## Background
Small and medium building firms set out walls, anchors and columns from coordinates. Today one person stands at the instrument and another carries the prism pole. We want a robotic surveying total station that one person runs from the pole, by radio from a tablet. It sells through a tool supplier's catalogue, about 1,500 a year, as a middle-priced professional tool.

We are a precision instrument workshop. Optics, motors and sensors must come from catalogues, and final adjustment is done by hand at a bench. Tooling has to pay for itself at this volume.

## Goals
- Set out a point to within 3 mm at 100 m.
- Turn half round within 3 seconds, and follow a prism carried at 2 m/s as near as 5 m.
- Hold its aim without power against 0.5 N m.
- Measure to a prism at 500 m and to a bare wall at 100 m.
- Focus from 2 m to infinity, and sight a ceiling straight overhead.
- Run six hours on a battery that a gloved hand changes without tools.

## Constraints
- At most 7 kg. With loose fittings off, it fits a case space 420 mm high, 230 mm wide and 200 mm deep.
- It stands on a tripod with a 5/8-11 screw, and can be levelled on a tripod head that is 4° off.
- It lifts off its levelling base, so that the crews' prism carriers can take its place. The interface is three 10 mm studs on a 60 mm circle, with the sight axis 196 mm over the seat.
- It works outdoors from −10 to 40 °C, to IP55.
- The carrying handle takes a 180 N upward pull, and the battery's closure 50 N.

The designer's answer:

## What 3 mm at 100 m asks

3 mm at 100 m is 6 seconds of arc, shared by aiming, angle reading and lean. A prism at 2 m/s and 5 m sweeps 23°/s, but the half turn in 3 s asks more, so both axes get 90°/s. The handle's 180 N is three times the weight, which sets 3 g as the jolt for everything inside.

## Fitting it under a 196 mm axis

The telescope sweeps a radius of 91 mm. The floor between the uprights lies 99.5 mm under its axis, which leaves 96.5 mm above the seat for bearing, angle circle, gear and motor.

| Choice | Taken | Alternative | Why it loses |
|---|---|---|---|
| Telescope support | two uprights | one upright | about 15 N at 50 mm puts 0.7 N m on one short bearing pair |
| Battery | on edge in the right upright | flat under the floor | its 21 mm would lift the axis to 217 mm |
| Aiming | coarse and fine motor | one motor, high ratio | see below |
| Outside power | socket on the turning head | socket in the base | needs a second slip ring |

The price of the last choice is that an outside cable winds up as the head turns. The software counts the turns and turns the head back after one full turn either way, before the cable tugs at the tripod.

## One motor is too coarse

A 0.9° stepper with 16 microsteps and an 8.8:1 gear moves the axis in steps of 0.9/16/8.8 = 23 seconds, or 11 mm at 100 m. Steps of 3 seconds would need about 68:1, and the motor would run at 1,000 rpm to give 90°/s.

So the coarse motor slews. A clamp then grips a disc on its pinion, and a small stepper moves the clamp's lever at 38 mm radius through a 0.35 mm thread. One microstep is 0.28 seconds, and ±1.5 mm of travel covers ±0.26° at the axis.

- **Torque:** the motor holds 0.14 N m, or 1.2 N m at the axis. I count on 0.58 N m in motion. A 5 kg head of 0.18 × 0.14 m has about 0.022 kg m², and reaching 90°/s in 0.2 s takes 0.17 N m.
- **Holding:** the clamp pinches with an estimated 9.6 N at 18.5 mm. With friction of 0.25 on two faces and the 8.8:1 gear, that is 0.78 N m. Its solenoid is bistable and needs no current to stay shut.
- **Backlash:** each wheel is split, and springs turn its halves against each other.

Both axes use the same module. Azimuth runs on two 25 × 42 mm ball bearings back to back, 17 mm between centres. In elevation the left bearing locates by its flange, and the right one is pressed in without one.

## Reading angle and lean

At the 35.5 mm code track, 6 seconds is 1.03 µm, about an eighth of a 7.8 µm sensor pixel. An eccentricity of 0.01 mm alone would give one reader an error of 58 seconds, so two opposed readers sit on each circle and their mean cancels it.

The deck is 5 mm thick and ribbed; I estimate that the head leans 5 seconds a N m on it. A liquid tilt sensor hangs from the frame, so it leans with the tilt axis. It sees 2 × 1.4 × 15 mm × 1 second = 0.2 µm.

## One sight line for eye, laser and camera

A 50 mm objective serves the eyepiece, both lasers, tracker camera and receiver. A small prism sends the lasers out along the sight line, and a beam splitter behind it parts the returning light, so there is no parallax between them. The tracking beam, 3 mm wide at a 100 mm focal length, spreads to 1.7°. At 23°/s and 109 frames a second the prism moves 0.2° a frame and stays in view. A grey wedge of 10,000:1 and a receiver gain of 33:1 match near and far echoes.

The distance block sits on two dowels. Two round holes would rely on both pairs being reamed at the same spacing, so one of the block's is a slot that points at the other. It leaves its dowel 0.3 mm either way, but the M3 screw through it has a 3.2 mm hole, so the spacings may differ by 0.1 mm.

The handle stands 27 mm behind the azimuth axis, its front edge 10 mm behind the vertical sight line.

## A base that comes off

Three M8 × 0.75 screws at 60.5 mm radius travel ±5 mm. In the worst direction they correct 10/105, or 5.4°. A lock plate under a wave spring draws the head onto its seat with 300 N. Two spring leaves hold the screws' balls down with an estimated 48 N each.

## Materials and processes at 1,500 a year

Milling the frame from solid would cut away most of the block every time, so the large shells are cast or moulded. Small precise parts stay on lathe and mill.

| Pieces | Material | Process | What it asks of the shape |
|---|---|---|---|
| Frame, deck, telescope body, handle, tribrach body, foot plate | aluminium A380 | die-cast, machined | draft; the seats of one axis cut in one set-up |
| Covers, pod, door, battery holder, grip, side knobs | PC-ABS | moulded | even walls, cored bosses |
| Spindle, trunnions | stainless 420 | turned, ground | bearing seat ground with its pilot |
| Sleeve, wheel hubs, pinions | stainless 303 | turned; pinions hobbed | bores cut with their seats |
| Split wheels | brass C360 | bored, hobbed | flat blanks |
| Levelling nuts, rings, caps | nickel silver | turned | round forms |
| Drive plates, fine levers, tilt housing, distance block | 6061-T6 | milled | few set-ups |
| Base, barrel, laser mounts | 6061-T6 | turned | round forms |
| Lock plate; bearing retainer | stainless 301; 304 | laser-cut | flat |
| Side and telescope gaskets | EPDM | pressed | follow the seams |
| Flat seals | foam | die-cut | constant thickness |
| Boards | FR4 | reflow | plugs within reach |

Bearings, motors, glass, lasers, slip ring, battery, radio and antenna are bought. That all optics, motors and sensors come from catalogues isn't shown yet: each needs an order number before release. The objective is the most doubtful, as it is corrected together with the beam splitter's glass.

## Rain, current and cables

Seams have squeezed gaskets or sealant, both axes have labyrinths or gap seals, and the battery bay drains.

The 11.1 V, 6.5 Ah battery feeds a power board; the main, drive and tracker boards share an RS-485 pair, with a surge guard at each of their sockets that carries it. A six-way slip ring in the left trunnion feeds the telescope. Leads to the side covers have loops, so that they are plugged with the cover 70 mm off.

## Assembly and service

1. Build the foot with its screws and nuts.
2. Build base, bearings and deck; press on the hub, then centre and bond the glass circle. Add wheel, drive and plummet.
3. Hold the telescope between the uprights, put in trunnions and bearings from outside, then fit circle, wheel and drive. Plug the slip ring before closing the telescope.
4. Screw the frame to the deck, lock the head into the levelling base and set that on its nuts, then fit covers, door and handle.
5. Insert the battery and calibrate.

The left cover comes off with six screws and exposes the elevation drive and the drive boards. Four of the right cover's six screws lie behind the door, so the door's hinge rod, which is locked with epoxy, has to come out first.

## Verdict on each target

| Target | Verdict |
|---|---|
| 3 mm at 100 m | to be tested; aiming steps are 0.28 seconds, reading needs an eighth of a pixel |
| Half turn in 3 s | met on paper: 180/90 + 0.2 = 2.2 s |
| Follow 2 m/s at 5 m | speed met, 23 of 90°/s; tracking to be tested |
| Hold 0.5 N m | the clamp slips at an estimated 0.78 N m, and the springs have to hold as long. With a weak one the lever would leave its side of the peg's slot, and its 0.03 mm of play would shift the aim by 18 seconds; if the split wheel's springs yielded, 0.06 mm of backlash would open, or 280 seconds. The load asks for 500/8.8/38 = 1.5 N at the peg, where the lever's spring gives at least 2.7 N, and for 500/30/2 = 8.3 N from each of the wheel's two, at 30 mm, which give 14 N; to be tested |
| 500 m and 100 m ranges | to be tested, and with them the radio's reach to the pole |
| Focus from 2 m | met; infinity to 1.5 m takes 8.6 of 10 mm |
| Overhead sight | missed by eye: the eyepiece then points at the floor between the uprights, 9 mm away. The red laser gets out, 10 mm clear of the handle, which shades a quarter of the lens. For the eye, an elbow eyepiece that leads out over the floor has to be worked out; it must come off before the telescope swings through |
| Six hours | met on paper when mild: 11.1 × 6.5 Ah = 72 Wh, and 72/8 W = 9.0 h. Six hours take 48 Wh, which leaves a third for frost and age, where 4.4 Ah would last 6.1 h with nothing to spare; the loss at −10 °C has to be measured |
| Battery change | latch and door need no tools; gloves to be tested |
| 7 kg | 6.0 kg estimated; to be weighed |
| Case space | met: 378 × 207 × 175 mm, door shut and antenna off |
| 4° levelling | met, 5.4° from mid-travel |
| Tripod, studs, 196 mm | sizes met as drawn: 5/8-11 thread, three 10 mm studs on a 2 × 30 = 60 mm circle, axis at 248 − 52 = 196 mm; whether the lock plate grips the crews' own studs has to be tried with their carriers |
| −10 to 40 °C, IP55 | to be tested |
| Handle, 180 N | bar: 180 × 107/4 over 34 × 4²/6 = 53 MPa, where A380 yields at about 160. With the tripod attached, the pull acts 27 mm off centre, and one ball can see (180 − 59)/3 + 180 × 27/91 = 94 N against 48, so it lifts off its seat; whether the leaves stand that is to be tested. On paper they do: already bent by 0.3 mm, they go to 0.3 × 94/48 = 0.6 mm, and the ball then drops back into its cone. At the clamp ring, 22 mm from the ball, the two leaves are 62 mm wide and 0.8 mm thick and see 94 × 22/(2 × 62 × 0.8²/6) = 156 MPa, a sixth of the 965 MPa or so at which full-hard 301 yields |
| Closure, 50 N | at the open door's top it puts 50 × 157/72 = 109 N on the stop, held by two 2.2 mm screws in plastic. The stop's finger pries on them, so that they share 109 × 12.6/5.9 = 233 N. Shut, the latch's hook takes 50 × 157/133 = 59 N, and its cover hangs on one such screw. The screws' pull-out has to be worked out, and both cases are to be tested |
| Middle price, tooling | not costed; parts, bench hours and the dies' share at 1,500 a year have to be priced before the dies are ordered |

One more weak spot remains. Both axes turning without a break draw 3.7 A, which could overheat diodes and a switch sized for short slews, and on the power board they sit beside the battery. Both are therefore parts that carry 3.7 A without a break, and the first sample gets repeated slewing.

The model that follows doesn't have the elbow eyepiece, and its release waits for it.

design.py (build123d, millimetres) builds the pieces and their assembly, and ends with product, the parts list, where each made piece names the folder of its shop programs. Its other words: bodies: what moves as one, the first standing still; joins: how the copies of a body hold; joints: a tree, each at 0 in the pose drawn; stops: copies that meet at the end of a range; loops: pins that close a linkage; couples: gears, screws, belts and cables; springs: their two ends; cables: drawn only; order: each copy with the way it comes from, and how far; show: about six seconds of the product at work; along: threaded on before the wire is fixed; bends: pressed aside as the other moves; yearly: how many are made in a year; spec: the ratings, loads, sizes and flows of such a product; drives: what moves each axis; tools: tool points with their payload. Part 1 of 5:

FILE: design.py
import math
from collections import namedtuple
from functools import cache

from build123d import *


# ---- Main sizes
SEAT_Z = 52
AXIS_Z = SEAT_Z + 196
WALL, POCKET_WALL, CAST_WALL = 2.2, 2, 3
DRAFT = math.tan(math.radians(1))

# ---- Tribrach
TRIBRACH_TURN = -1.5  # against the alidade
LEVEL_R, LEVEL_ANGLES, LEVEL_TRAVEL, LEVEL_PITCH = 60.5, (-90, 30, 150), 5, 0.75
FOOT_H, FOOT_TIP, FOOT_HALF, FOOT_SIDE = 13, 71, 11, 45
TRIPOD_D, TRIPOD_PITCH = 15.875, 2.309  # tripod screw 5/8-11
BALL_D, BALL_Z, LEVEL_D, KNURL_D, LEVEL_TOP = 11, 10.6, 8, 8.4, 41
CLAMP_R, CLAMP_ANGLES, CLAMP_H, SPRING_PLATE_T, BALL_EYE = 27, (-30, 90, 210), 5.4, 0.8, 9.6
CLAMP_Z = FOOT_H + 2 * SPRING_PLATE_T
LEVEL_KNOB_D, LEVEL_KNOB_Z = 41, (16.8, 27)
LEVEL_NUT_D, LEVEL_NUT_Z, LEVEL_COLLAR_D, LEVEL_COLLAR_Z, SET_SCREW_Z = 14, (26, SEAT_Z - 0.2), 17, (33.3, 35.5), 45
COLLAR_SEAT_D = 21  # the spot face runs out into the lobe's pocket, and leaves no thin lip
COLLET_D, COLLET_CONE_Z, COLLET_SLIT, COLLET_THREAD, COLLET_PITCH, COLLET_THREAD_Z = 11, 28, 0.6, 12, 0.5, (29.5, 32.3)
COLLET_RING_D, COLLET_RING_TOP, TOMMY_Z = 15, 32.5, 30.5
NUT_CAP_THREAD, NUT_CAP_Z, STOP_WASHER = 10, (47.5, SEAT_Z + 3.4), (9, 0.8)  # only the cap's head shows
RING_R, SKIRT_Z, LOBE_Z, LOBE_TIP, TRIBRACH_DECK = 50, 28, 35, 72.5, 48
VIAL_R, VIAL_ANGLE, VIAL_D, VIAL_H = 57, -61, 20, 8
PLUG_ANGLE, PLUG_Z = -30, 38
STUD_R, STUD_D, STUD_NECK, STUD_PILOT, STUD_ANGLES = 30, 10, 6, (6, 2), LEVEL_ANGLES  # three-stud tribrach seat
LOCK_ANGLE, LOCK_SWING, LOCK_T, LOCK_HALF, LOCK_HUB, LOCK_SCREW_R = 192, 18, 1.5, 4, 32, 12
LOCK_Z = TRIBRACH_DECK - LOCK_T - 0.3
LOCK_COVER_Z, LOCK_GROOVE_Z, LOCK_GROOVE_D = LOCK_Z - 0.25, LOCK_Z + LOCK_T + 1.6, 38
BASE_D, BASE_FLOOR, STUD_FLOOR, BASE_TOP = 80, SEAT_Z + 6, SEAT_Z + 8.5, 83.2

# ---- Bearings, hubs and circles, the same on both axes
SHAFT_D, BEARING_D, BEARING_W, BEARING_FLANGE, SHOULDER_D = 25, 42, 9, 2, 28.6  # 6905
NUT_THREAD, NUT_PITCH, NUT_H, SHAFT_BORE = 24, 0.75, 3, 13
RETAINER_R, RETAINER_T, NIP, THIRDS = 25, 2, 0.04, (30, 150, 270)  # the pressed-in flange of the locating bearing stands proud by NIP, under its retainer
CIRCLE_D, CIRCLE_BORE, CIRCLE_Z, CIRCLE_T, CIRCLE_PLAY = 79, 36, 3.5, 2, 0.5
CIRCLE_HUB_H = CIRCLE_Z + CIRCLE_T
WHEEL_BORE, WHEEL_Z, WHEEL_T, WHEEL_HUB_H = 30, 4, 2.5, 13
MODULE, WHEEL_TEETH, PINION_TEETH, BACKLASH = 0.5, 176, 20, 0.03
RATIO, CENTRES = WHEEL_TEETH / PINION_TEETH, MODULE * (WHEEL_TEETH + PINION_TEETH) / 2
SCISSOR_R, SCISSOR_D, SCISSOR_L, SCISSOR_FREE, WHEEL_PIN_R = 30, 3.4, 12, 14.5, 36
READER_R, READER_HALF, READER_SEAT, READER_ROOF, READER_TOP, TRACK_R = 47.5, 9, -3.6, 2.8, 5, 35.5
EMITTER_R, EMITTER_D, EMITTER_L, COLLIMATOR_R, COLLIMATOR_CURVE = 51, 3.2, 2.4, 40, 5.5
BOARD_T = 1.6

# ---- Laser mount, the same for plummet, distance meter and tracker: origin on its shoulder, the beam toward -z
LASER_D, LASER_Z, MOUNT_D, MOUNT_NOSE, MOUNT_HEAD, BEAM_D = 6.5, (-11, 5), 12.5, 12, 15.5, 3
ADJUSTER_Z, ADJUSTER_ANGLES, PLUNGER_ANGLE, PLUNGER_L, PLUNGER_TIP = 2.6, (225, 315), 90, 7, 0.15  # the ball is pressed in by 0.25 of its 0.4

# ---- Azimuth axis
DECK_Z, DECK_TOP, DECK_FIELD, DECK_RIB_Z, DECK_Y = 84, 87, 89, 93.5, (-55.3, 68.3)
DECK_RIBS = (0, 70, 110, 145, 180, 250, 290, 325)
UPPER_BEARING_Z, LOWER_BEARING_Z = 82, 65
AZIMUTH_HUB_Z = UPPER_BEARING_Z + BEARING_W
SLEEVE_D, SLEEVE_PILOT, SLEEVE_SCREW_R, SLEEVE_ANGLES = 56, 52, 31, (80, 170, 260, 350)
SLEEVE_THREAD, SLEEVE_THREAD_Z, SLEEVE_NUT_Z, STACK_PROUD = 50, (67, 72), (63, 71.5), 0.5  # the rings stand out of the sleeve by more than their widths stray
SPINDLE_SCREW_R, SPINDLE_PILOT, QUARTERS = 17, 20, (45, 135, 225, 315)
DECK_RAILS, PIN_D, DECK_DOWEL_L = (-52, 65), 3, 6
DECK_SCREWS, DECK_DOWELS = [(x, y) for x in (-58, -20, 20, 58) for y in DECK_RAILS], list(zip((-39, 39), DECK_RAILS))
SLOT_PLAY, DOWEL_SLOT_DEPTH = (0.6, 0.02), 4  # along and across: of two dowels one places the piece, and the other, in a slot that points at it, only keeps it from turning
DOWEL_SLOT, SLOT_LEAD = [PIN_D + play for play in SLOT_PLAY], 0.3
AZIMUTH_MOTOR_ANGLE, AZIMUTH_READER_ANGLE = 170, 35

# ---- Drive module: origin on the coarse motor's face, the main axis at y = CENTRES
PLATE_T, PLATE_OVER_HUB = 4, 21.5
PLATE = [(-36.5, -21), (30, -21), (44, -6), (54, 7), (54, 21), (20, 42), (18, 58), (0, 63.5), (-55, 52), (-55, 40), (-36.5, 14)]
PLATE_POSTS, DOWEL_D, DOWEL_L = [(-26, -14.5), (25, -12.5), (-49.5, 46)], 5, 4  # hollow dowels in the second and third post set the gears' centres
MOTOR_W, MOTOR_L, MOTOR_PITCH, MOTOR_PILOT, MOTOR_SHAFT, MOTOR_FLAT, MOTOR_REACH = 42.3, 20, 31, 22, 5, 2, 22  # NEMA 17
MOTOR_SCREWS = [(x * MOTOR_PITCH / 2, y * MOTOR_PITCH / 2) for x in (-1, 1) for y in (-1, 1)]
PIVOT_D, LEVER_R, LEVER_HALF, LEVER_Z, FINE_TRAVEL = 12, 38, 6, (-8.35, -4.05), 1.5
DISC_D, DISC_Z, PINION_Z, PINION_SPIGOT, PINION_COLLAR, PINION_SCREW_Z = 40, (-9.4, -8.4), (-18.7, -12), 8, 8.5, -20
PINION_RELIEF_D, PINION_RELIEF_L = 5.2, 4.5  # the bore is wider under the spigot, which the pressed-on disc closes
LEAF_Z = DISC_Z[0] + 0.15  # the leaf rubs lightly; the solenoid draws it tight
# The leaf, held at its seat and on the disc, yields 83 N/mm under the armature: 21 N close the gap and pinch the disc with 9.6 N, 0.8 N m at the axis.
SOLENOID_X, SOLENOID_D, SOLENOID_L, SOLENOID_GAP = -27.5, 12, 12, 0.25  # the gap is set with a shim while the solenoid is glued
LEAF_T, LEAF_SEAT, LEAF_SCREWS, LEVER_TAIL, ARMATURE_T = 0.3, -39, [(-43.5, -3), (-43.5, 3)], -48.5, 2.9
LEVER_SPRING, LEVER_SPRING_AT = (3, 0.45, 11), (22.3, 3.5, -5.8)  # 14 working turns, 14.9 free: holds the lever on the nut's peg with 3.5 N, and 2.7 at the end of its travel
SLIP_SCREW_R, SLIP_SCREW_ANGLES = 9, (90, 210, 330)
STEPPER_D, STEPPER_L, STEPPER_Z, STEPPER_HOLES, STEPPER_BOSS, SPINDLE_L, FINE_PITCH = 20, 14, 11, 13, 1.5, 29, 0.35
BRACKET_T, BRACKET_HALF, BRACKET_FOOT, BRACKET_H, BRACKET_HOLES = 2, 16, 11.5, 21, [(-11, -7.5), (11, -7.5)]
BRACKET_L, BRACKET_TONGUE, BRACKET_SLOT = 35, 6, (4.6, 15)
NUT_REACH, PEG_D, NUT_D = 20, 3, 8
# The nut slides on a rod, which takes the peg's moment off the thread. Greased, 2.5 N at the peg ask 0.9 of the motor's 4 mN m, and 9 N ask 2.5.
NUT_GUIDE_Z, NUT_TUBE_D, NUT_TUBE_Y = 17, 5, (-7.5, 12.5)

# ---- Tilt sensor: origin on its seat under the floor of the U, so that it leans with the tilt axis and is far from the motors
# Slits lit from below and a line sensor lie in the lens's focus, and the oil's surface sends the slits' image back: 2 x 1.4 x f 15, 0.2 um a second.
# The pool is 33 across and 3 deep, under 4 of air: over the stop it is flat within 0.12 mrad. The lens is cemented to the cell's floor and the lid is black,
# so that only the oil gives an image.
TILT_AT, TILT_W, TILT_H, TILT_TUBE_D, TILT_SCREW_PITCH, TILT_SHOULDER = (24, 20, 140), 40, 12, 18, 32, 1.5
CELL_D, CELL_Z, TILT_LENS, TILT_F, TILT_STOP_D, TILT_STOP_Z, TILT_RETICLE = 36, (-10.3, -0.3), (6, 1.4, 0.6), 15, 3, (-13.8, -12.8), (12, 0.5)
TILT_FOCUS_Z = CELL_Z[0] - sum(TILT_LENS[1:]) - TILT_F
TILT_END_Z = TILT_FOCUS_Z - 1.8
TILT_SCREWS = [(x * TILT_SCREW_PITCH / 2, y * TILT_SCREW_PITCH / 2) for x in (-1, 1) for y in (-1, 1)]

# ---- Alidade
FRONT_Y, REAR_Y, RIDGE_Y = -63, 76, 9
BOTTOM_Z, CHIN_Z, FLOOR_Z, SHOULDER_Z, TOP_Z, ROOF_FALL = 84, 103, 148.5, 303, 319, 0.3
REAR_SHOULDER_Z = TOP_Z - ROOF_FALL * (REAR_Y - RIDGE_Y)
SIDE = [(-59, BOTTOM_Z, 1.5), (REAR_Y - 4, BOTTOM_Z, 1.5), (REAR_Y, CHIN_Z, 8), (REAR_Y, REAR_SHOULDER_Z, 4), (RIDGE_Y, TOP_Z, 3), (FRONT_Y, SHOULDER_Z, 4),
    (FRONT_Y, CHIN_Z, 8)]
GAP_X, GAP_CHAMFER, SEAM_X, NOTCH_X, NOTCH_Z = 37, 6.5, 69.5, 54, (CHIN_Z, 286)
GASKET_T, GASKET_FREE, SEAL_WASHER_T, SEAL_WASHER_FREE = 0.8, 1.2, 0.5, 0.6  # squeezed and free; the closed-cell foam gaskets press with 0.07 MPa
REBATE_SKIRT, REBATE_DEPTH, LIP_SQUEEZE = 0.8, 1.8, 0.5  # the side covers' lip seals, 0.5 N a millimetre
CHEEK_X = NOTCH_X + 3.6
BEARING_X = GAP_X + 0.5
HUB_X = BEARING_X + BEARING_W
POST_X, COVER_SCREWS = 73.8, [(-55.7, 122), (-55.7, 205), (68.7, 122), (68.7, 205), (68.7, 277), (-4.5, 298)]
COVER_HOLE, COVER_WELL, COVER_TOWER = 3.6, 6.2, 8.5  # with room for the moulding's shrinkage to stray
ELEVATION_MOTOR_ANGLE, ELEVATION_READER_ANGLE = 20, 60
MAIN_BOARD_X, MAIN_BOARD_AT, MAIN_BOARD = 44.4, (6, 164), (102, 44)
MAIN_BOARD_HOLES = [(u, v) for u in (-46.5, 0, 46.5) for v in (-9, 17.5)]
HATCH_X, HATCH_Z, LID_X, LID_Z = 42, (100, 134), 52, (90, 144)
HATCH_SCREWS = [(x, z) for x in (-47, 47) for z in (102, 132)] + [(0, 95), (0, 139)]
HATCH_HOLE, HATCH_WELL = 2.9, 5.6
ANTENNA_AT, KNUCKLE_Z, ANTENNA_NUT_Z = (55, -15, 313), 35, 1.6

# ---- Side covers, door and battery
RIGHT_PLAN = [(70, -63.4), (82.5, -59.5), (86.3, -42), (89, -12), (89, 58), (83.5, 72.5), (70, 76.4)]
LEFT_PLAN = [(70, -63.4), (82.5, -59.5), (92, -43), (92, 58), (83.5, 72.5), (70, 76.4)]
LOBE = [(33, 92), (43, 64), (73, 74), (74.5, 92)]
DOOR_X, DOOR_Z, DOOR_OPEN, HINGE_X, HINGE_Z, ROD_D = 76, (104.5, 266), 10, 77.7, 109, 3
DOOR_FACE_X, PANEL_H, PANEL_Y, PANEL_Z, PANEL_FLANK = 89, 1.6, (-3, 56), (131, 263), 4.5
SHOULDER_AT, SHOULDER_WAY, HOLLOW_ENDS, HOLLOW_R, HOLLOW_DEPTH, WELL_AT = (80.5, 10, 317), (0.94, -0.12, 0.31), [(-45, 287), (-25, 294)], 18, 2, (-52, 275.5)
ROD_Y, HINGE_LUGS = (-55, 73), [(-55, -48.8), (30.8, 38)]
BAY_X, BAY_Y, BAY_Z = 58.2, (-48.4, 30.4), (102.6, 263)
BATTERY_X, BATTERY_Y, BATTERY_Z, BATTERY_LIFT = (61.7, 82.7), (-45, 27), (115, 261), 55
HOLDER_Y, HOLDER_TOP, HOLDER_REAR_TOP = (BATTERY_Y[0] - 2.3, BATTERY_Y[1] + 3.05), 199, 212
PAD_AT, PAD_SIZE, PAD_T = (BATTERY_X[1] + 2, sum(BATTERY_Y) / 2, 200), (30, 12), 3  # the battery squeezes the pad by a third
KEYWAY_X, KEYWAY_DEPTH, KEY_RIB_Z = (69.7, 73.7), 1.5, (130, 150)
CONTACT_X, CONTACT_Y, CONTACT_PLINTH, CONTACT_SEAL_T, CONTACT_SEAL_FREE = (66.5, 79.5), (0, 24), 2, 1.4, 2
EAVE_X, EAVE_Y, EAVE_Z, DOOR_GASKET_T, DOOR_GASKET_FREE = 81, (-44, 39), 265.1, 2.2, 3  # the seal over the bay
STOP_X, STOP_Z, STOP_T, STOP_SCREWS, DOOR_LIFT = 77.5, (177.4, 185.4), 1.5, [(35.5, 175.4), (35.5, 187.4)], 12
KICK_T, KICK_W, KICK_Y, KICK_STROKE = 0.3, 12, 63.7, 2.3  # throws the door's top edge out by 5, with 1.5 N
GROMMET_AT, GROMMET_D = (-16, 110), 10
LATCH_X, LATCH_Y, LATCH_Z, LATCH_TRAVEL, LATCH_POST_Z = 71.6, -55, (243.5, 268), 3, 229
DOOR_NOTCH = (-46, LATCH_Z[0] - 2.7)
POWER_BOARD_X, POWER_BOARD_AT, POWER_BOARD, POWER_BOARD_HOLES = 69.8, (48.5, 165), (30, 84), [(0, -37.5), (0, 0), (0, 37.5)]
RADIO_AT, RADIO_HOLES = (48.5, 238), [(0, -19), (0, 19)]
DRIVE_BOARD_X, DRIVE_BOARD_AT, DRIVE_BOARD = -85.5, [(-19.5, 132), (31.5, 132)], (49, 68)
DRIVE_BOARD_HOLES = [(u, v) for u in (-20.5, 20.5) for v in (-30, 30)]
KNOB_SEAT_X, KNOBS, KNOB_D = -98.8, [(0, 238), (0, 189), (38, 213.5)], 31
KNOB_BOARD = [(-11, 176), (12, 176), (49, 200), (49, 226), (12, 249), (-11, 249)]
ENCODER_H, KNOB_LIFT, KNOB_SCREW_Z, KNOB_FLAT = 6.5, 2.8, 9, 1.5

# ---- Display pod
POD_X, POD_Z, POD_FACE, POD_R = 46.5, (80, 144.5), -78.5, 11
POD_SCREWS = [(x, z) for x in (-37.5, 37.5) for z in (106, 135)]
WINDOW_X, WINDOW_Z, KEY_Z, KEY_X, POWER_KEY_X = (-7, 29.5), (102, 127), 90.7, (-2.3, 11.9, 26.1), -16.5
DISPLAY_Y, SWITCH_H, MAT_T = -71, 2.5, 0.5
GLASS, LCD, LCD_FRAME = (41, 30, 1), (42, 31, 4.3), (43, 32, 1.5)  # the cover glass lies in a rebate, 1 clear of the LCD
LCD_X, LCD_Z = sum(WINDOW_X) / 2, sum(WINDOW_Z) / 2
DISPLAY_BOARD = [(-31, 84.5), (36, 84.5), (41, 89.5), (41, 100.5), (33, 100.5), (33, 139), (-31, 139)]
DISPLAY_HOLES = [(-26.5, 89.5), (37, 96), (-26.5, 134.5), (24, 134.8)]

# ---- Handle
HANDLE_Y, HANDLE_HALF, LEG_X, LEG_LEAN, HANDLE_END_X = 27, 17, (53.5, 68.5), 0.035, 80.5
BAR_Z, CAP_Z, ARCH_R, GRIP_Z = (370, 374), 377.5, 600, 349.5
HANDLE_SCREWS = [(x, y) for x in (-61, 61) for y in (-8, 8)]
GRIP_SCREWS, END_PEGS = (-28, 28), (334, 357)
DIMPLE_D, DIMPLE_DEPTH, END_LEAN = 7, 0.4, 0.06

# ---- Telescope: origin where the axes meet
SCOPE_X, SCOPE_Y, SCOPE_Z, COLLAR_Y, ARCH = 35, (-67, 63), 33, -70, 38.5
SCOPE_TOP = [(-66.4, SCOPE_Z), (-64.5, 58.5), (-24, 66), (22, 66), (59.5, 53), (62.4, SCOPE_Z)]
SCOPE_BOTTOM = [(-66.4, SCOPE_Z), (-65.5, 60.5), (-24, 66), (22, 66), (59.5, 53), (62.4, SCOPE_Z)]
ARCH_FLANK, ARCH_BLEND = math.radians(26), 12
HOOD_GASKET_FOOT, HOOD_GASKET_FREE = 0.5, 1.1  # a bead 0.8 wide, 40 Shore: 200 N shut a cover, 50 a screw
SCOPE_SCREWS = [(x, y) for x in (-26, 26) for y in (-57.5, 53.5)]
HOOD_HOLE, HOOD_WELL, HOOD_TOWER = 2.4, 4.5, 7  # with room for the moulding's shrinkage to stray
BARREL_Y, BARREL_D, BARREL_SEAT, BARREL_END, LENS_D, LENS_THREAD, LENS_THREAD_Y = -85, 62, 57, -48.5, 50, 53, (-76, -69.5)
# Lenses: diameter, front and rear radius (+ is convex), thickness. Singlet and cemented pair are corrected together with the beam splitter's glass.
FRONT_LENS, OBJECTIVE, EYE_LENS = (LENS_D, 104, 627, 6.5), (LENS_D, 61.1, -102.3, 13), (8, 7.29, 55.03, 4.3)
FRONT_LENS_Y, OBJECTIVE_Y, LENS_RING_BORE, LENS_RING_L, LENS_RIM = -73.5, -66, 48, 5, 1.5
GUIDE_Z, GUIDE_D, GUIDE_Y = -52.5, 12.5, -62.8
PLUGS, SIGHT_Y, SIGHT_SCREWS = [(-18.5, -53), (15, -28)], (-18.5, 8), [(0, 14)]
TRUNNION_X, TRUNNION_PILOT, TRUNNION_SCREW_R, TRUNNION_BORE = 34.3, 16, 17.6, 10
SHELF_Z, SPLITTER_Y, SPLITTER_W, BLOCK_X, BLOCK_Z, BLOCK_HALF = (-20, -17), -18, 30, 22, (17.5, 33.5), 19
# Both lasers fire across the telescope into the combiner, which sends them down onto the fold prism and out along the sight line. The red one seems to come
# from the objective's focus, and leaves as a pencil. The infrared one is collimated, so that the objective spreads it to a cone of 3 / 100, 1.7 degrees: the
# tracker's field. A hundredth of the red goes up to the reference receiver. The beam splitter sends the infrared echo down to the camera, and the red one up
FOLD_W, COMBINER_W, REFERENCE_D, FENCE_H = 5, 6, 5.5, 1.6
CONDENSER, CONDENSER_SEAT, LIGHT_BORE, RECEIVER, RECEIVER_GAP = (22, 1.5, 3.7), 5.5, 16, (20, 4.2), 1.2
WEDGE_D, WEDGE_Z, WEDGE_TRACK, WEDGE_ANGLE, WEDGE_MOTOR = 32, (0.6, 1.6), 13, 52, (8, 9)
# The board is shifted by up to 0.5 on its pillars, until the receiver lies on the sight line; then its screws are tightened and lacquered.
PILLAR_H, PILLARS, PILLAR_HOLE, LEAD_PITCH = 8, [(-14.5, -8), (14.5, -8), (-14.5, 10.5), (0, -23.5)], 3.5, 1.27
COMBINER_V = -(SPLITTER_W + FOLD_W) / 2
# Objective f 100 and focus lens f -50 give f 252 on the reticle's rear face, the lens 4.3 before its middle for infinity and 4.3 behind for 1.5 m.
# Two doublets of f 16, crown to crown, give f 8.15: 31 times. The reticle is set along its tube on the collimator, then glued.
TUBE_D, SLIDE_D, FOCUS_Y, FOCUS_TRAVEL, FOCUS_SEAT_Z, FOCUS_LENS_Y = 26, 22, 24, 5, 17, (-9.5, -6)
TUBE_START, SLIDE_Y, SLIDE_PLAY, SLIDE_FLAT, SLIDE_PLUNGER_Y = 0, (-18, 10), 0.08, 0.6, 20
PRISM_D, PRISM_Y, RETICLE_Y, EYE_LENS_Y = 16, (40, 56), (73, 75), (84.2, 85.2)
EYEPIECE_SEAT, EYEPIECE_Y, EYEPIECE_THREAD, EYEPIECE_THREAD_Y, DIOPTRE_TRAVEL = 66, 90, 27, (72, 76), 0.375
TUBE_SEAL_Y, EYEPIECE_SEAL_Y, EYEPIECE_SEAL_ROOT = (60.4, 61.9), (67, 68.4), 26.22  # the eyepiece's ring is squeezed 0.11
DIOPTRE_GROOVE_Y, DIOPTRE_GROOVE_D, DIOPTRE_SCREW_Y = (69.1, EYEPIECE_THREAD_Y[0]), 24.8, EYEPIECE_THREAD_Y[0] - DIOPTRE_TRAVEL - 1
TRACKER_Z, TRACKER_AT, TRACKER_BOARD = -26, (0, 22), (54, 52)
TRACKER_HOLES = [(u, v) for u in (-22.5, 22.5) for v in (-21.5, 21.5)]
CAMERA_SCREWS, BARREL_LUG_Y, TUBE_SCREW_Y = (-14, 14), -60.3, 50

X, Y, Z = Vector(1, 0, 0), Vector(0, 1, 0), Vector(0, 0, 1)
ALONG_Y = Plane((0, 0, 0), x_dir=X, z_dir=-Y)
SUB, CLIP = Mode.SUBTRACT, Mode.INTERSECT
COARSE = {2: 0.4, 2.5: 0.45, 3: 0.5, 4: 0.7, 5: 0.8}


# ---- Sketch and feature helpers
def polar(r, angle, *z):
    return (r * math.cos(math.radians(angle)), r * math.sin(math.radians(angle)), *z)


def sag(radius, r):
    """How far a ball's face has fallen at r from its axis; a hollow one, of negative radius, rises."""
    return radius - math.copysign(math.sqrt(radius**2 - r**2), radius)


def rect(u0, u1, v0, v1):
    return [(u0, v0), (u1, v0), (u1, v1), (u0, v1)]


def centred(size):
    return rect(-size[0] / 2, size[0] / 2, -size[1] / 2, size[1] / 2)


def both(half):
    """An outline that is symmetric about its second axis."""
    return half + [(-p[0], *p[1:]) for p in reversed(half) if p[0]]


def swung(points, angle):
    c, s = polar(1, angle)
    return [(c * p[0] - s * p[1], s * p[0] + c * p[1], *p[2:]) for p in points]


def outline(points, radius=0, inset=0):
    """A closed line through corners (u, v) or (u, v, radius), moved inward by inset."""
    if sum(a[0] * b[1] - a[1] * b[0] for a, b in zip(points, points[1:] + points[:1])) < 0:
        points = points[::-1]
    corners = []
    for before, p, after in zip(points[-1:] + points, points, points[1:] + points[:1]):
        at = Vector(p[:2])
        a, b = (at - Vector(before[:2])).normalized(), (Vector(after[:2]) - at).normalized()
        turn = math.atan2(a.cross(b).Z, a.dot(b))
        inward = Z.cross(a + b).normalized()
        at += inward * (inset / math.cos(turn / 2))
        r = p[2] if len(p) > 2 else radius
        r = r and max(r - math.copysign(1, turn) * inset, 0.3)
        leg = r * abs(math.tan(turn / 2))
        corners.append((at - a * leg, at + inward * math.copysign(r / math.cos(turn / 2) - r, turn), at + b * leg, r))
    edges = []
    for (start, middle, end, r), following in zip(corners, corners[1:] + corners[:1]):
        edges += [Edge.make_three_point_arc(start, middle, end)] if r else []
        edges += [Edge.make_line(end, following[0])] if (following[0] - end).length > 1e-6 else []
    return Wire(edges)


def prism(plane, points, start, end, radius=0, inset=0):
    return Solid.extrude(plane.offset(start) * Face(outline(points, radius, inset)), plane.z_dir * (end - start))


def drafted(plane, points, levels, radius=0):
    """An outline carried through levels (height, inset)."""
    return Solid.make_loft([plane.offset(h) * outline(points, radius, inset) for h, inset in levels], ruled=True)


def block(x, y, z):
    return prism(Plane.XY, rect(*x, *y), *z)


def spun(profile, at=(0, 0, 0), way=Z):
    """A body of revolution from (radius, height) points."""
    section = Plane.XZ * Face(outline(profile))
    return Plane(at, z_dir=way) * Solid.revolve(section, 360, Axis.Z)


def post(at, way, d, length, draft=0):
    """A round boss or pin, d across at its start; it widens by draft degrees a side."""
    return spun([(0, 0), (d / 2, 0), (d / 2 + length * math.tan(math.radians(draft)), length), (0, length)], at, way)


def facets(plane, points, lean=0, level=0, closed=True):
    """The flat faces that stand on a convex, anticlockwise outline, leaning in by lean above the level."""
    pairs = zip(points, points[1:] + points[:1] * closed)
    return [(plane.from_local_coords((a[0], a[1], level)), (plane.x_dir * (b[1] - a[1]) - plane.y_dir * (b[0] - a[0])).normalized() + plane.z_dir * lean)
        for a, b in pairs]


def faceted(faces, radius, inset=0):
    """The convex body within flat faces (point, outward normal), with all its edges rounded."""
    body = block((-200, 200), (-200, 200), (-200, 500))
    for point, normal in faces:
        normal = Vector(normal).normalized()
        body = body.split(Plane(Vector(point) - normal * radius, z_dir=normal), keep=Keep.BOTTOM)
    return body.offset_3d(None, radius - inset, kind=Kind.ARC)


class Hole(namedtuple("Hole", "kind at way d depth through sink pitch", defaults=(False, 0, 0))):
    """A machined hole: drill, tap, ream, bore or flat (a counterbore), from at along way."""

    @property
    def lead(self):
        return self.pitch or COARSE[self.d]

    @property
    def core(self):
        return round((self.d - (self.lead if self.kind == "tap" else 0.2)) * 20) / 20 if self.kind in ("tap", "ream") else self.d

    @property
    def drilled(self):
        return self.depth + (0 if self.through else 3 * self.lead if self.kind == "tap" else 0.6 * (self.kind == "ream"))

    def solid(self):
        r, core, mouth = self.d / 2, self.core / 2, max(self.sink, self.d) / 2
        side = [(mouth, -0.6), (mouth, 0), (r, mouth - r)] if self.sink else [(r, -0.6)]
        if self.through or self.kind in ("bore", "flat"):
            return spun([(0, -0.6), *side, (r, self.depth), (0, self.depth)], self.at, self.way)
        step = [(r, self.depth), (core, self.depth)] if core < r else []
        return spun([(0, -0.6), *side, *step, (core, self.drilled), (0, self.drilled + core * math.tan(math.radians(20)))], self.at, self.way)


def dowel_slot(size, depth):
    """A blind slot with round ends and a lead-in."""
    with BuildPart() as slot:
        with BuildSketch():
            SlotOverall(*size)
        extrude(amount=depth)
        with BuildSketch(Plane.XY.offset(SLOT_LEAD)):
            SlotOverall(*size)
        extrude(amount=-2 * SLOT_LEAD, taper=-45)
    return slot.part


def drill(holes):
    add([hole.solid() for hole in holes], mode=SUB)


def turn(profile):
    """Sketches a half section and revolves it about Z."""
    with BuildSketch(Plane.XZ) as half:
        add(Face(outline(profile)))
    revolve(half.sketch, Axis.Z)


def ring(inside, outside, z0, z1, c=0.3):
    """The half section of a ring with chamfered edges."""
    a, b = inside / 2, outside / 2
    return [(a + c, z0), (b - c, z0), (b, z0 + c), (b, z1 - c), (b - c, z1), (a + c, z1), (a, z1 - c), (a, z0 + c)]


def place(at, way, x_dir=None):
    return Location(Plane(at, x_dir=x_dir, z_dir=way))


def way_of(location, *way):
    return spot(location, *way) - location.position


def roof(y):
    """Height of the uprights' rear slope, on which the handle stands."""
    return TOP_Z - ROOF_FALL * (y - RIDGE_Y)


def front_roof(y):
    return SHOULDER_Z + (TOP_Z - SHOULDER_Z) * (y - FRONT_Y) / (RIDGE_Y - FRONT_Y)


def spot(location, *point):
    return (location * Pos(*point)).position


# ---- Places of the units
TRIBRACH = Rot(0, 0, TRIBRACH_TURN)
SCOPE = Pos(0, 0, AXIS_Z)
LEFT_HUB, RIGHT_HUB = place((-HUB_X, 0, AXIS_Z), -X, -Y), place((HUB_X, 0, AXIS_Z), X, Y)
CIRCLE_HUBS = [Pos(0, 0, AZIMUTH_HUB_Z) * Rot(0, 0, AZIMUTH_READER_ANGLE), RIGHT_HUB * Rot(0, 0, ELEVATION_READER_ANGLE)]
WHEEL_HUBS = [Pos(0, 0, AZIMUTH_HUB_Z + CIRCLE_HUB_H) * Rot(0, 0, AZIMUTH_MOTOR_ANGLE + 90), LEFT_HUB * Rot(0, 0, -ELEVATION_MOTOR_ANGLE)]
DRIVES = [hub * Pos(0, -CENTRES, PLATE_OVER_HUB) for hub in WHEEL_HUBS]
READERS = [hub * Rot(0, 0, a) * Pos(0, 0, CIRCLE_Z) for hub in CIRCLE_HUBS for a in (0, 180)]
FOCUS_UNIT = Pos(0, FOCUS_Y + NUT_REACH, FOCUS_SEAT_Z)
STEPPERS = [drive * Pos(LEVER_R, NUT_REACH, 0) for drive in DRIVES] + [SCOPE * FOCUS_UNIT]
DOOR = Pos(HINGE_X, 0, HINGE_Z) * Rot(0, DOOR_OPEN, 0) * Pos(-HINGE_X, 0, -HINGE_Z)
HANDLE, TILT = Pos(0, HANDLE_Y, 0), Pos(*TILT_AT)
SOCKET_X, LOBE_DOWN = 77.6, Vector(0, LOBE[2][1] - LOBE[1][1], LOBE[1][0] - LOBE[2][0]).normalized()
SOCKET_WAY = (LOBE_DOWN + X * DRAFT).normalized()
SOCKET_AT = (Vector(SOCKET_X, *LOBE[1]) + Vector(SOCKET_X, *LOBE[2])) / 2 - LOBE_DOWN * (SOCKET_X - 62) * DRAFT


# ---- Alidade
def seam(inset=0):
    """All that lies outside the right-hand seam."""
    low, high = NOTCH_Z
    line = [(SEAM_X, 30), (150, 30), (150, 350), (SEAM_X, 350), (SEAM_X, high + 0.4), (NOTCH_X, high - 0.4, 4), (NOTCH_X, low + 0.4, 4), (SEAM_X, low - 0.4)]
    return prism(ALONG_Y, line, -100, 100, inset=inset)


def gap():
    """The room for the telescope, with draft both ways from the ridge."""
    plan = [(GAP_X + GAP_CHAMFER + 2, FRONT_Y - 2), (GAP_X + 0.8, FRONT_Y + 5.7, 3), (GAP_X, RIDGE_Y), (GAP_X + 0.7, REAR_Y - 6, 3),
        (GAP_X + GAP_CHAMFER + 2, REAR_Y + 2)]
    floor = [(FRONT_Y - 1, FLOOR_Z - 3), (FRONT_Y + 1.5, FLOOR_Z - 0.8, 2), (RIDGE_Y, FLOOR_Z), (REAR_Y - 1.5, FLOOR_Z - 0.7, 2), (REAR_Y + 1, FLOOR_Z - 3),
        (REAR_Y + 1, 340), (FRONT_Y - 1, 340)]
    corners = [(FRONT_Y - 3, 12, 6), (FRONT_Y + 7, 0.8, 0.75), (RIDGE_Y, 0, 0), (REAR_Y - 7, 0.7, 0.65), (REAR_Y + 3, 12, 6)]
    blends = Solid.make_loft([ALONG_Y.offset(-y) * outline(both([(GAP_X + out, FLOOR_Z - down, 2.5), (GAP_X + out, 360)]), inset=-0.1) for y, out, down in corners], ruled=True)
    return prism(Plane.XY, both(plan), 140, 350) & prism(Plane.YZ, floor, -60, 60) & blends


def shoulder_bevels():
    ridge = [Vector(GAP_X, FRONT_Y, SHOULDER_Z), Vector(GAP_X, RIDGE_Y, TOP_Z), Vector(GAP_X, REAR_Y, REAR_SHOULDER_Z)]
    return [prism(Plane(a, x_dir=X, z_dir=b - a), [(-2, 4.5), (-2, -3), (7, -3)], -20, (b - a).length + 20) for a, b in zip(ridge, ridge[1:])]


def frame_room(inset=0):
    """The hollow that the right-hand slide leaves, before ribs and bosses."""
    front, rear, rail = FRONT_Y + CAST_WALL, REAR_Y - CAST_WALL, DECK_TOP + 5
    line = [(DECK_Y[0] + 0.3, 70), (DECK_Y[1] - 0.3, 70), (DECK_Y[1] - 0.3, DECK_TOP - 0.4), (DECK_Y[1] - 6.5, DECK_TOP - 0.4), (DECK_Y[1] - 6.5, rail),
        (rear - 2.5, rail, 1), (rear, CHIN_Z - 1, 5),
            (rear, REAR_SHOULDER_Z - 2.2, 3), (RIDGE_Y, TOP_Z - CAST_WALL - 0.1, 2), (front, SHOULDER_Z - 2.4, 2), (front, CHIN_Z - 1, 5), (-57.5, rail, 1),
            (-49, rail), (-49, DECK_TOP - 0.4), (DECK_Y[0] + 0.3, DECK_TOP - 0.4)]
    return drafted(Plane.YZ, line, [(0, 0.8 + inset), (80, -0.3 + inset)])


def cross_wall():
    """Inner walls and floor of the U, as the slides leave them."""
    x, z = GAP_X + CAST_WALL + 0.3, FLOOR_Z - CAST_WALL - 0.4
    corners = [(x, FRONT_Y + 7.5), (x + 7.5, FRONT_Y), (x + 7.5, -80), (-x - 7.5, -80), (-x - 7.5, FRONT_Y), (-x, FRONT_Y + 7.5)]
    plan = corners[::-1] + [(u, FRONT_Y + REAR_Y - v) for u, v in corners]
    return prism(Plane.XY, plan, 100, 350) & prism(ALONG_Y, both([(0, z - 0.7), (50, z + 0.2), (50, 350)]), -100, 100)


def hatch():  # service opening behind the rear cover
    return drafted(ALONG_Y, rect(-HATCH_X, HATCH_X, *HATCH_Z), [(-REAR_Y - 1, -0.3), (-REAR_Y + 13, 0.2)], 5)


def plate_posts(drive, length):
    return [post(spot(drive, u, v, -PLATE_T + 0.5), way_of(drive, 0, 0, -1), 7.6, length, 1.5) for u, v in PLATE_POSTS]


def post_holes(drive):
    seats, way = [spot(drive, u, v, -PLATE_T) for u, v in PLATE_POSTS], way_of(drive, 0, 0, -1)
    return [Hole("tap", at, way, 3, 9.5) for at in seats] + [Hole("ream", at, way, DOWEL_D, DOWEL_L / 2, False, DOWEL_D + 0.5) for at in seats[1:]]


def reader_seats(readers):
    return [(spot(r, READER_R, v, READER_SEAT), way_of(r, 0, 0, -1)) for r in readers for v in (-READER_HALF, READER_HALF)]


MAIN_BOARD_SEATS = [(MAIN_BOARD_X, MAIN_BOARD_AT[0] + u, MAIN_BOARD_AT[1] + v) for u, v in MAIN_BOARD_HOLES]
POD_LINE, POD_SEAT_Y = rect(-POD_X, POD_X, *POD_Z), -56.5


@cache
def frame_casting():
    with BuildPart() as half:
        add(prism(Plane.YZ, SIDE, 0, SEAM_X))
        add(drafted(ALONG_Y, POD_LINE, [(-POD_SEAT_Y, -0.04), (-FRONT_Y, 0.04)], POD_R) & block((0, 50), (-70, 0), (70, CHIN_Z + 5)))  # seat of the pod
        add(drafted(ALONG_Y, rect(-LID_X - 0.5, LID_X + 0.5, LID_Z[0] - 0.5, CHIN_Z + 8), [(-REAR_Y, 0.1), (-REAR_Y + 4, -0.1)], 7)
            & block((0, 60), (60, 80), (BOTTOM_Z, CHIN_Z + 2)))  # seat of the rear cover
        add(gap(), mode=SUB)
        add(seam(), mode=SUB)
        add(shoulder_bevels(), mode=SUB)
        add(frame_room() - cross_wall(), mode=SUB)
        for y, z in COVER_SCREWS:
            root, wall = 0 if z < FLOOR_Z else GAP_X + 2, FRONT_Y + 2 if y < 0 else REAR_Y - 2
            add(drafted(Plane.YZ, rect(y - 3, y + 3, z - 3, z + 3), [(root, (root - POST_X) * 0.01), (POST_X, 0)], 2.5) - gap())
            web, end = (rect(min(y, wall), max(y, wall), z - 2.9, z + 2.9), NOTCH_X - 0.5) if z < NOTCH_Z[1] else (rect(y - 2.9, y + 2.9, z, front_roof(y) - 2),
                SEAM_X - 0.5)
            add(drafted(Plane.YZ, web, [(root, (root - end) * 0.01), (end, 0)]) - gap())
        for y in {HANDLE_Y + v for _, v in HANDLE_SCREWS}:
            boss = [(y - 3.6, roof(y) - 12.3), (y + 3.6, roof(y) - 12.3), *[(v, roof(v) - 1.5) for v in (y + 3.6, y - 3.6)]]  # its top runs up into the sloping roof
            add(drafted(Plane.YZ, boss, [(GAP_X + 2, -0.5), (SEAM_X - 2, 0)], 1) - shoulder_bevels())
        add(post((HUB_X + 0.5, 0, AXIS_Z), -X, 2 * RETAINER_R + 6, 8, 2))
    with BuildPart() as frame:
        add(half.part)
        mirror(about=Plane.YZ)
        add(plate_posts(DRIVES[1], 25))
        for at, way in reader_seats(READERS[2:]) + [(Vector(p), -X) for p in MAIN_BOARD_SEATS]:
            add(post(at - way * 0.5, way, 6, abs(at.X) - GAP_X - 1.5, 3))
        y, z = ANTENNA_AT[1:]
        add(drafted(Plane.YZ, [(y - 6, z - 7.5), (y + 10, z - 7.5), (y + 10, front_roof(y + 10) - 1.5), (y - 6, front_roof(y - 6) - 1.5)],
            [(GAP_X + 2, -0.5), (ANTENNA_AT[0] + 7, 0)], 1.5) - shoulder_bevels())
        for y in {TILT_AT[1] + v for _, v in TILT_SCREWS}:  # ribs for the tilt sensor
            add(drafted(Plane.YZ, rect(y - 3, y + 3, TILT_AT[2] - TILT_SHOULDER, FLOOR_Z - 1), [(0, -0.45), (TILT_AT[0] + TILT_W / 2 - 1, 0)], 1))
        for side in (-1, 1):
            add(post((side * 30, 0, AXIS_Z), X * side, BEARING_D - 2.2, 20, 2), mode=SUB)
        add(hatch(), mode=SUB)
        add(drafted(ALONG_Y, rect(-28, -8, 105, 114), [(56, 0.2), (-FRONT_Y + 1, -0.2)], 3), mode=SUB)  # way for the display's plug
    return frame.part


FRAME_HOLES = [
    *[Hole("tap", (s * POST_X, y, z), X * -s, 3, 8) for s in (-1, 1) for y, z in COVER_SCREWS],
    *post_holes(DRIVES[1]),
    *[Hole("tap", spot(LEFT_HUB, *polar(RETAINER_R, a, 0)), X, 2.5, 5) for a in THIRDS],
    *[Hole("tap", at, way, 2.5, 4.2) for at, way in reader_seats(READERS[2:])],
    *[Hole("tap", at, -X, 2.5, 4.2) for at in MAIN_BOARD_SEATS],
    *[Hole("tap", (x, y, DECK_TOP), Z, 3, 5.6, True) for x, y in DECK_SCREWS],
    Hole("ream", (*DECK_DOWELS[0], DECK_TOP), Z, PIN_D, 5.6, True, PIN_D + 0.6),
    *[Hole("tap", spot(TILT, u, v, 0), Z, 2.5, 4.8) for u, v in TILT_SCREWS],
    *[Hole("flat", (x, HANDLE_Y + y, roof(HANDLE_Y + y) + 0.9), -Z, 5, 1.8) for x, y in HANDLE_SCREWS],
    *[Hole("tap", (x, HANDLE_Y + y, roof(HANDLE_Y + y) - 0.9), -Z, 4, 7.4) for x, y in HANDLE_SCREWS],
    Hole("flat", (*ANTENNA_AT[:2], ANTENNA_AT[2] + 2), -Z, 10, 2 + SEAL_WASHER_T),
    Hole("tap", Vector(ANTENNA_AT) - Z * SEAL_WASHER_T, -Z, 6.35, 7.6, True, 0, 0.706),  # SMA, 1/4-36
    *[Hole("drill", (x, FRONT_Y, z), Y, 3.2, 4, True) for x, z in POD_SCREWS],
    *[Hole("tap", (x, REAR_Y, z), -Y, 2.5, 6, True) for x, z in HATCH_SCREWS],
    Hole("bore", (-HUB_X, 0, AXIS_Z), X, BEARING_D - 0.02, 2 * HUB_X, True, BEARING_D + 0.8), Hole("flat", (-HUB_X, 0, AXIS_Z), X, 45.2, BEARING_FLANGE - NIP)]
DOWEL_SLOT_AT = place((*DECK_DOWELS[1], DECK_TOP), Z, Vector(DECK_DOWELS[1]) - Vector(DECK_DOWELS[0]))
FRAME_PADS = [
    *[(spot(DRIVES[1], u, v, -PLATE_T), X, 8) for u, v in PLATE_POSTS], *[(at, way, 6.5) for at, way in reader_seats(READERS[2:])],
    *[(Vector(at), -X, 6.5) for at in MAIN_BOARD_SEATS], *[(Vector(s * HUB_X, 0, AXIS_Z), X * -s, 2 * RETAINER_R + 6.5) for s in (-1, 1)]]


@cache
def make_frame():
    with BuildPart() as frame:
        add(frame_casting())
        add([post(at, -way, d, 1) for at, way, d in FRAME_PADS], mode=SUB)
        add(block((-80, 80), (DECK_Y[0] - 0.2, DECK_Y[1] + 0.2), (70, DECK_TOP)), mode=SUB)
        add(TILT * block((-TILT_W / 2, TILT_W / 2), (-TILT_W / 2 - 1, TILT_W / 2 + 1), (-TILT_SHOULDER - 1, 0)), mode=SUB)  # leaves a shoulder to clock the sensor
        add(DOWEL_SLOT_AT * dowel_slot(DOWEL_SLOT, DOWEL_SLOT_DEPTH), mode=SUB)
        drill(FRAME_HOLES)
    return frame.part


@cache
def cover_skin(side, inset=0):
    """The outside of a side cover, drawn on the right; side -1 has the fuller plan of the left one."""
    plan = RIGHT_PLAN if side > 0 else LEFT_PLAN
    faces = facets(Plane.YZ, SIDE, DRAFT, 62) + facets(Plane.XY, plan, closed=False) + [((30, 0, 0), -X)]
    faces += [(SHOULDER_AT, SHOULDER_WAY), (SHOULDER_AT, (0.95, 0.03, 0.31))]
    faces += [((82.5, -59.5, 103), (0.95, -0.21, -0.12))] if side > 0 else [((82.5, -59.5, 103), (0.86, -0.45, -0.13))]
    return faceted(faces, 3.2, inset)

@cache
def lobe(inset=0):
    """The housing of the power socket, under the right cover."""
    return faceted(facets(Plane.YZ, LOBE, DRAFT, 62) + facets(Plane.XY, [(x - 0.15, y) for x, y in RIGHT_PLAN[3:-1]], closed=False) + [((30, 0, 0), -X)], 3.1, inset)


def thumb_hollow(grow=0):
    """A shallow, round-ended hollow in the right cover's shoulder."""
    at, way = Vector(SHOULDER_AT), Vector(SHOULDER_WAY).normalized()
    start, end = [Vector(at.X - (Vector(0, y, z) - at + X * at.X).dot(way) / way.X, y, z) + way * (HOLLOW_R - HOLLOW_DEPTH) for y, z in HOLLOW_ENDS]
    r, length = HOLLOW_R + grow, (end - start).length
    edges = [Edge.make_three_point_arc((0, -r), polar(r, -45), (r, 0)), Edge.make_line((r, 0), (r, length)),
        Edge.make_three_point_arc((r, length), Vector(polar(r, 45)) + Y * length, (0, length + r)), Edge.make_line((0, length + r), (0, -r))]
    return Plane(start, x_dir=way, z_dir=end - start) * Solid.revolve(Plane.XZ * Face(Wire(edges)), 360, Axis.Z)


def cheeks():
    """The strips that stand proud of the frame on the front and rear of each side cover."""
    line = rect(NOTCH_X + GASKET_T + 0.2, 73, NOTCH_Z[0] + 1.7, NOTCH_Z[1] - 1.7)
    line = [(*line[0], 3), (73, line[0][1] + 0.5), (73, line[2][1] - 0.5), (*line[3], 3)]
    clip = prism(Plane.XY, [(50, FRONT_Y - 1.6), (68, FRONT_Y - 1.1), (73, FRONT_Y + 1), (73, REAR_Y - 1), (68, REAR_Y + 1.1), (50, REAR_Y + 1.6)], 90, 300)
    return [drafted(plane, line, [(-1.5, 0), (0.1, 0), (1.8, 2.6)][::way] if way > 0 else [(-1.8, 2.6), (-0.1, 0), (1.5, 0)]) & clip
            for plane, way in ((ALONG_Y.offset(-FRONT_Y), 1), (ALONG_Y.offset(-REAR_Y), -1))]


def recess(x, y, z, grow=0, radius=1):
    """A pocket in the right cover, from its floor at x outward."""
    return drafted(Plane.YZ, rect(*y, *z), [(x - grow, -grow), (x - grow + 45, -grow - 45 * DRAFT)], radius)


def door_pockets(grow=0):
    eave = drafted(Plane.YZ, rect(EAVE_Y[0] - 1, EAVE_Y[1] + 1, BAY_Z[1] - 0.5, DOOR_Z[1] + 9), [(DOOR_X - 4, grow - 0.1), (EAVE_X - grow, grow + 0.1)], 1)
    return [recess(DOOR_X, (-90, 90), (DOOR_Z[0] - 2.1, DOOR_Z[1] + 1), grow) - eave, recess(BAY_X, BAY_Y, BAY_Z, grow),
            recess(LATCH_X, (LATCH_Y - 4.8, LATCH_Y + 4.8), (215, LATCH_Z[0] + 2), grow),
            recess(LATCH_X, (-70, -47.5), (LATCH_Z[0] - 0.1, LATCH_Z[1] + LATCH_TRAVEL + 0.1), grow)]


@cache
def rebate(side):
    """The seat of the lip seal in a side cover's rim, behind a skirt that hides it."""
    return (cover_skin(1, REBATE_SKIRT) + lobe(REBATE_SKIRT) if side > 0 else cover_skin(-1, REBATE_SKIRT)) - seam(REBATE_DEPTH)


def screw_boss(at, way, length, d=2.9):
    """A moulded boss for a thread-forming screw, from its face into the wall, and its cored hole."""
    return post(at, way, 2 * d + 0.2, length, 1), post(Vector(at) - way * 0.5, way, 0.8 * d + 0.05, length - (0.1 if length < 9 else 1), -0.5)


def add_bosses(bosses):
    add([solid for solid, _ in bosses])
    add([hole for _, hole in bosses], mode=SUB)


def tower_holes(screws):
    return [post((POST_X + WALL, y, z), X, COVER_WELL, 30, 1) for y, z in screws]


def cover_towers(skin, screws):
    add([post((POST_X, y, z), X, COVER_TOWER, 20, 1.5) & skin for y, z in screws])
    add(tower_holes(screws), mode=SUB)


STOP_PAD = rect(BAY_Y[1] + 0.7, BAY_Y[1] + 11, STOP_Z[0] - 6, STOP_Z[1] + 6)
OPEN_SCREWS = [(y, z) for y, z in COVER_SCREWS if z > DOOR_Z[1]]
POWER_SEATS = [(POWER_BOARD_X, POWER_BOARD_AT[0] + u, POWER_BOARD_AT[1] + v) for u, v in POWER_BOARD_HOLES]
RADIO_SEATS = [(POWER_BOARD_X, RADIO_AT[0] + u, RADIO_AT[1] + v) for u, v in RADIO_HOLES]
DRIVE_SEATS = [(DRIVE_BOARD_X, y + u, z + v) for y, z in DRIVE_BOARD_AT for u, v in DRIVE_BOARD_HOLES]


@cache
def right_room(inset=WALL):
    return (cover_skin(1, inset) + lobe(inset)).cut(*door_pockets(POCKET_WALL), thumb_hollow(inset))


@cache
def right_moulding():
    with BuildPart() as cover:
        add([cover_skin(1), lobe(), *cheeks()])
        add(seam(GASKET_T), mode=CLIP)
        add(rebate(1), mode=SUB)
        add(door_pockets(POCKET_WALL)[1] & block((50, 72), (-60, 60), (90, 120)))  # the bay's foot reaches into the frame
        add([*door_pockets(), thumb_hollow()], mode=SUB)
        add(right_room(), mode=SUB)
        add(post((83, *WELL_AT), X, 3.4, 4, 3), mode=SUB)  # a small well over the latch
        cover_towers(cover_skin(1, 1), OPEN_SCREWS)
        add([post((POST_X, y, z), X, 7.5, 1, 3) for y, z in COVER_SCREWS if z < DOOR_Z[1]])
        add([post((POST_X - 1, y, z), X, COVER_HOLE, 4, 1) for y, z in COVER_SCREWS], mode=SUB)
        add_bosses([screw_boss(at, X, 5.6, 2.2) for at in POWER_SEATS + RADIO_SEATS])
        lug = [(DOOR_X - 0.5, HINGE_Z - 3.2), (HINGE_X + ROD_D, HINGE_Z - 3, 2.9), (HINGE_X + ROD_D, HINGE_Z + 3, 2.9), (DOOR_X - 0.5, HINGE_Z + 3.2)]
        add([prism(ALONG_Y, lug, -rear, -front) & drafted(Plane.YZ, rect(front, rear, 100, 120), [(DOOR_X - 1, -0.02), (DOOR_X + 6, 0.1)])
            for front, rear in HINGE_LUGS])
        add(drafted(Plane.YZ, STOP_PAD, [(DOOR_X - 0.5, -0.1), (STOP_X, 0)], 2))
        add([post((DOOR_X - 5, y, z), X, 5, 4, 3) for y, z in STOP_SCREWS])
        add([post((STOP_X + 0.5, y, z), -X, 1.8, 6, -0.5) for y, z in STOP_SCREWS], mode=SUB)
        add(post((BAY_X - 3, *GROMMET_AT), X, GROMMET_D, 4, 1), mode=SUB)  # way for the battery's lead and its plugs
        add([drafted(Plane.YZ, rect(LATCH_Y - 2, BAY_Y[0] - 0.8, z - 0.8, z + 0.8), [(DOOR_X - 0.5, 0), (DOOR_X + 1.5, 0.15)]) for z in (148.5, 183.5)])  # ribs beside the bay
        add(post((LATCH_X + 2.7, LATCH_Y, LATCH_POST_Z), -X, 4.3, 6.7, 0.5))  # guide of the latch
        add(post((LATCH_X + 3, LATCH_Y, LATCH_POST_Z), -X, 1.8, 6, -0.5), mode=SUB)
        add(drafted(Plane.YZ, rect(LATCH_Y - 2.5, LATCH_Y + 2.5, LATCH_Z[1] - 8, LATCH_Z[1] - 6), [(LATCH_X - 1, 0), (LATCH_X + 5, 0.1)]))  # seat of its spring
    return cover.part


RIGHT_COVER_HOLES = [Hole("drill", SOCKET_AT, -SOCKET_WAY, 8.2, WALL + 0.5, True),
    Hole("drill", (HINGE_X, HINGE_LUGS[1][1], HINGE_Z), -Y, ROD_D + 0.1, 7.2, True),
                     Hole("tap", (HINGE_X, HINGE_LUGS[0][1], HINGE_Z), -Y, ROD_D, 6.2, True)]


def make_right_cover():
    with BuildPart() as cover:
        add(right_moulding())
        drill(RIGHT_COVER_HOLES)
    return cover.part


def knob_hump(inset=0):
    line = [(y + 8 * (y - 12) / abs(y - 12) if y != 12 else y, z + 9 * (z - 213) / abs(z - 213)) for y, z in KNOB_BOARD]
    return faceted(facets(Plane.YZ, line, 0.35, 97) + [((-KNOB_SEAT_X + WALL, 0, 0), X), ((84, 0, 0), -X)], 3, inset) & cover_clip(inset)


def cover_clip(inset):
    return prism(Plane.XY, [(84 - inset, -40), (110, -40), (110, 52), (100, 58.5), (84 - inset, 64)], 100, 290, inset=inset)


@cache
def left_room(inset=WALL):
    return (cover_skin(-1, inset) + knob_hump(inset)).mirror(Plane.YZ)


@cache
def make_left_cover():
    with BuildPart() as shell:
        add([cover_skin(-1), knob_hump(), *cheeks()])
        add(seam(GASKET_T), mode=CLIP)
        add(rebate(-1), mode=SUB)
        add(left_room().mirror(Plane.YZ), mode=SUB)
        cover_towers(cover_skin(-1, 1), COVER_SCREWS)
        add([post((POST_X - 1, y, z), X, COVER_HOLE, 4, 1) for y, z in COVER_SCREWS], mode=SUB)
    with BuildPart() as cover:
        mirror(shell.part, about=Plane.YZ)
        add_bosses([screw_boss(at, -X, 5.6, 2.2) for at in DRIVE_SEATS])
        add([post((KNOB_SEAT_X + 0.5, y, z), -X, 7.2, 4, 1) for y, z in KNOBS], mode=SUB)
    return cover.part


def side_gasket(*lines):
    with BuildPart() as gasket:  # a foot that is glued into the rebate, and a lip on it; 40 Shore
        for outer, inner, top in ((1.05, 2.45, REBATE_DEPTH - 1.2), (1.2, 2.3, -LIP_SQUEEZE)):
            solid, hollow = [[prism(Plane.YZ, [p[:2] for p in line], 50, 75, 3.2, inset) for line in lines] for inset in (outer, inner)]
            add((Part() + solid - hollow - seam(REBATE_DEPTH)) & seam(top))
    return gasket.part


def make_right_gasket():
    return side_gasket(SIDE, LOBE)


def make_left_gasket():
    with BuildPart() as gasket:
        mirror(side_gasket(SIDE), about=Plane.YZ)
    return gasket.part


def make_door_stop():  # a finger in the holder's slot
    (y0, z0), (y1, z1), tip = STOP_PAD[0], STOP_PAD[2], BATTERY_Y[1] + 0.6
    with BuildPart() as stop:
        with BuildSketch():
            add(Face(outline([(y0, z0), (y1, z0), (y1, z1), (y0, z1), (y0, STOP_Z[1]), (tip, STOP_Z[1]), (tip, STOP_Z[0]), (y0, STOP_Z[0])], 0.6)))
            with Locations(*STOP_SCREWS):
                Circle(1.2, mode=SUB)
        extrude(amount=STOP_T)
    return stop.part


def make_kick_spring():  # a leaf under the stop's screws, which a rib of the shut door bends over the stop's edge
    (y0, z0), (y1, z1), tip = STOP_PAD[0], STOP_PAD[2], KICK_Y + 1.8
    low, high = [(z0 + z1 + s * KICK_W) / 2 for s in (-1, 1)]
    with BuildPart() as leaf:
        with BuildSketch():
            add(Face(outline([(y0, z0), (y1 - 1, z0), (y1 - 1, low), (tip, low), (tip, high), (y1 - 1, high), (y1 - 1, z1), (y0, z1)], 1)))
            with Locations(*STOP_SCREWS):
                Circle(1.2, mode=SUB)
        extrude(amount=KICK_T)
    return leaf.part


def make_door_gasket():
    with BuildPart() as gasket:
        with BuildSketch():
            RectangleRounded(EAVE_Y[1] - EAVE_Y[0], 3.2, 0.8)
        extrude(amount=DOOR_GASKET_FREE)
    return gasket.part


@cache
def door_skin(inset=0):
    """The cover's shape, and the raised panel on it."""
    levels = [(DOOR_FACE_X - inset - 0.2, 0.2 * inset - 0.5), (DOOR_FACE_X + PANEL_H - inset, 0.2 * inset + PANEL_FLANK)]
    return cover_skin(1, inset) + drafted(Plane.YZ, rect(*PANEL_Y, *PANEL_Z), levels, 5.5)


@cache
def door_room():
    return door_skin(WALL)


def door_relief():
    """Room for the door's foot to swing."""
    return prism(ALONG_Y, [(70, 100), (DOOR_X + 2.1, 100), (DOOR_X, HINGE_Z + 3), (70, HINGE_Z + 3)], -90, 90)


def rod_notch():  # the hinge rod is drawn out through the door's rear edge
    return prism(ALONG_Y, [(70, HINGE_Z - 2.3), (HINGE_X + 2, HINGE_Z - 2, 1.9), (HINGE_X + 2, HINGE_Z + 2, 1.9), (70, HINGE_Z + 2.3)], -80, -66)


def door_rib(x, y, z):
    """A rib from the door's skin in to x; of y and z one is its middle, the other its two ends."""
    y, z = [(v - 0.7, v + 0.7) if isinstance(v, float | int) else v for v in (y, z)]
    return drafted(Plane.YZ, rect(*y, *z), [(x, 0.06), (90, -0.06)]) & door_skin(1.8)
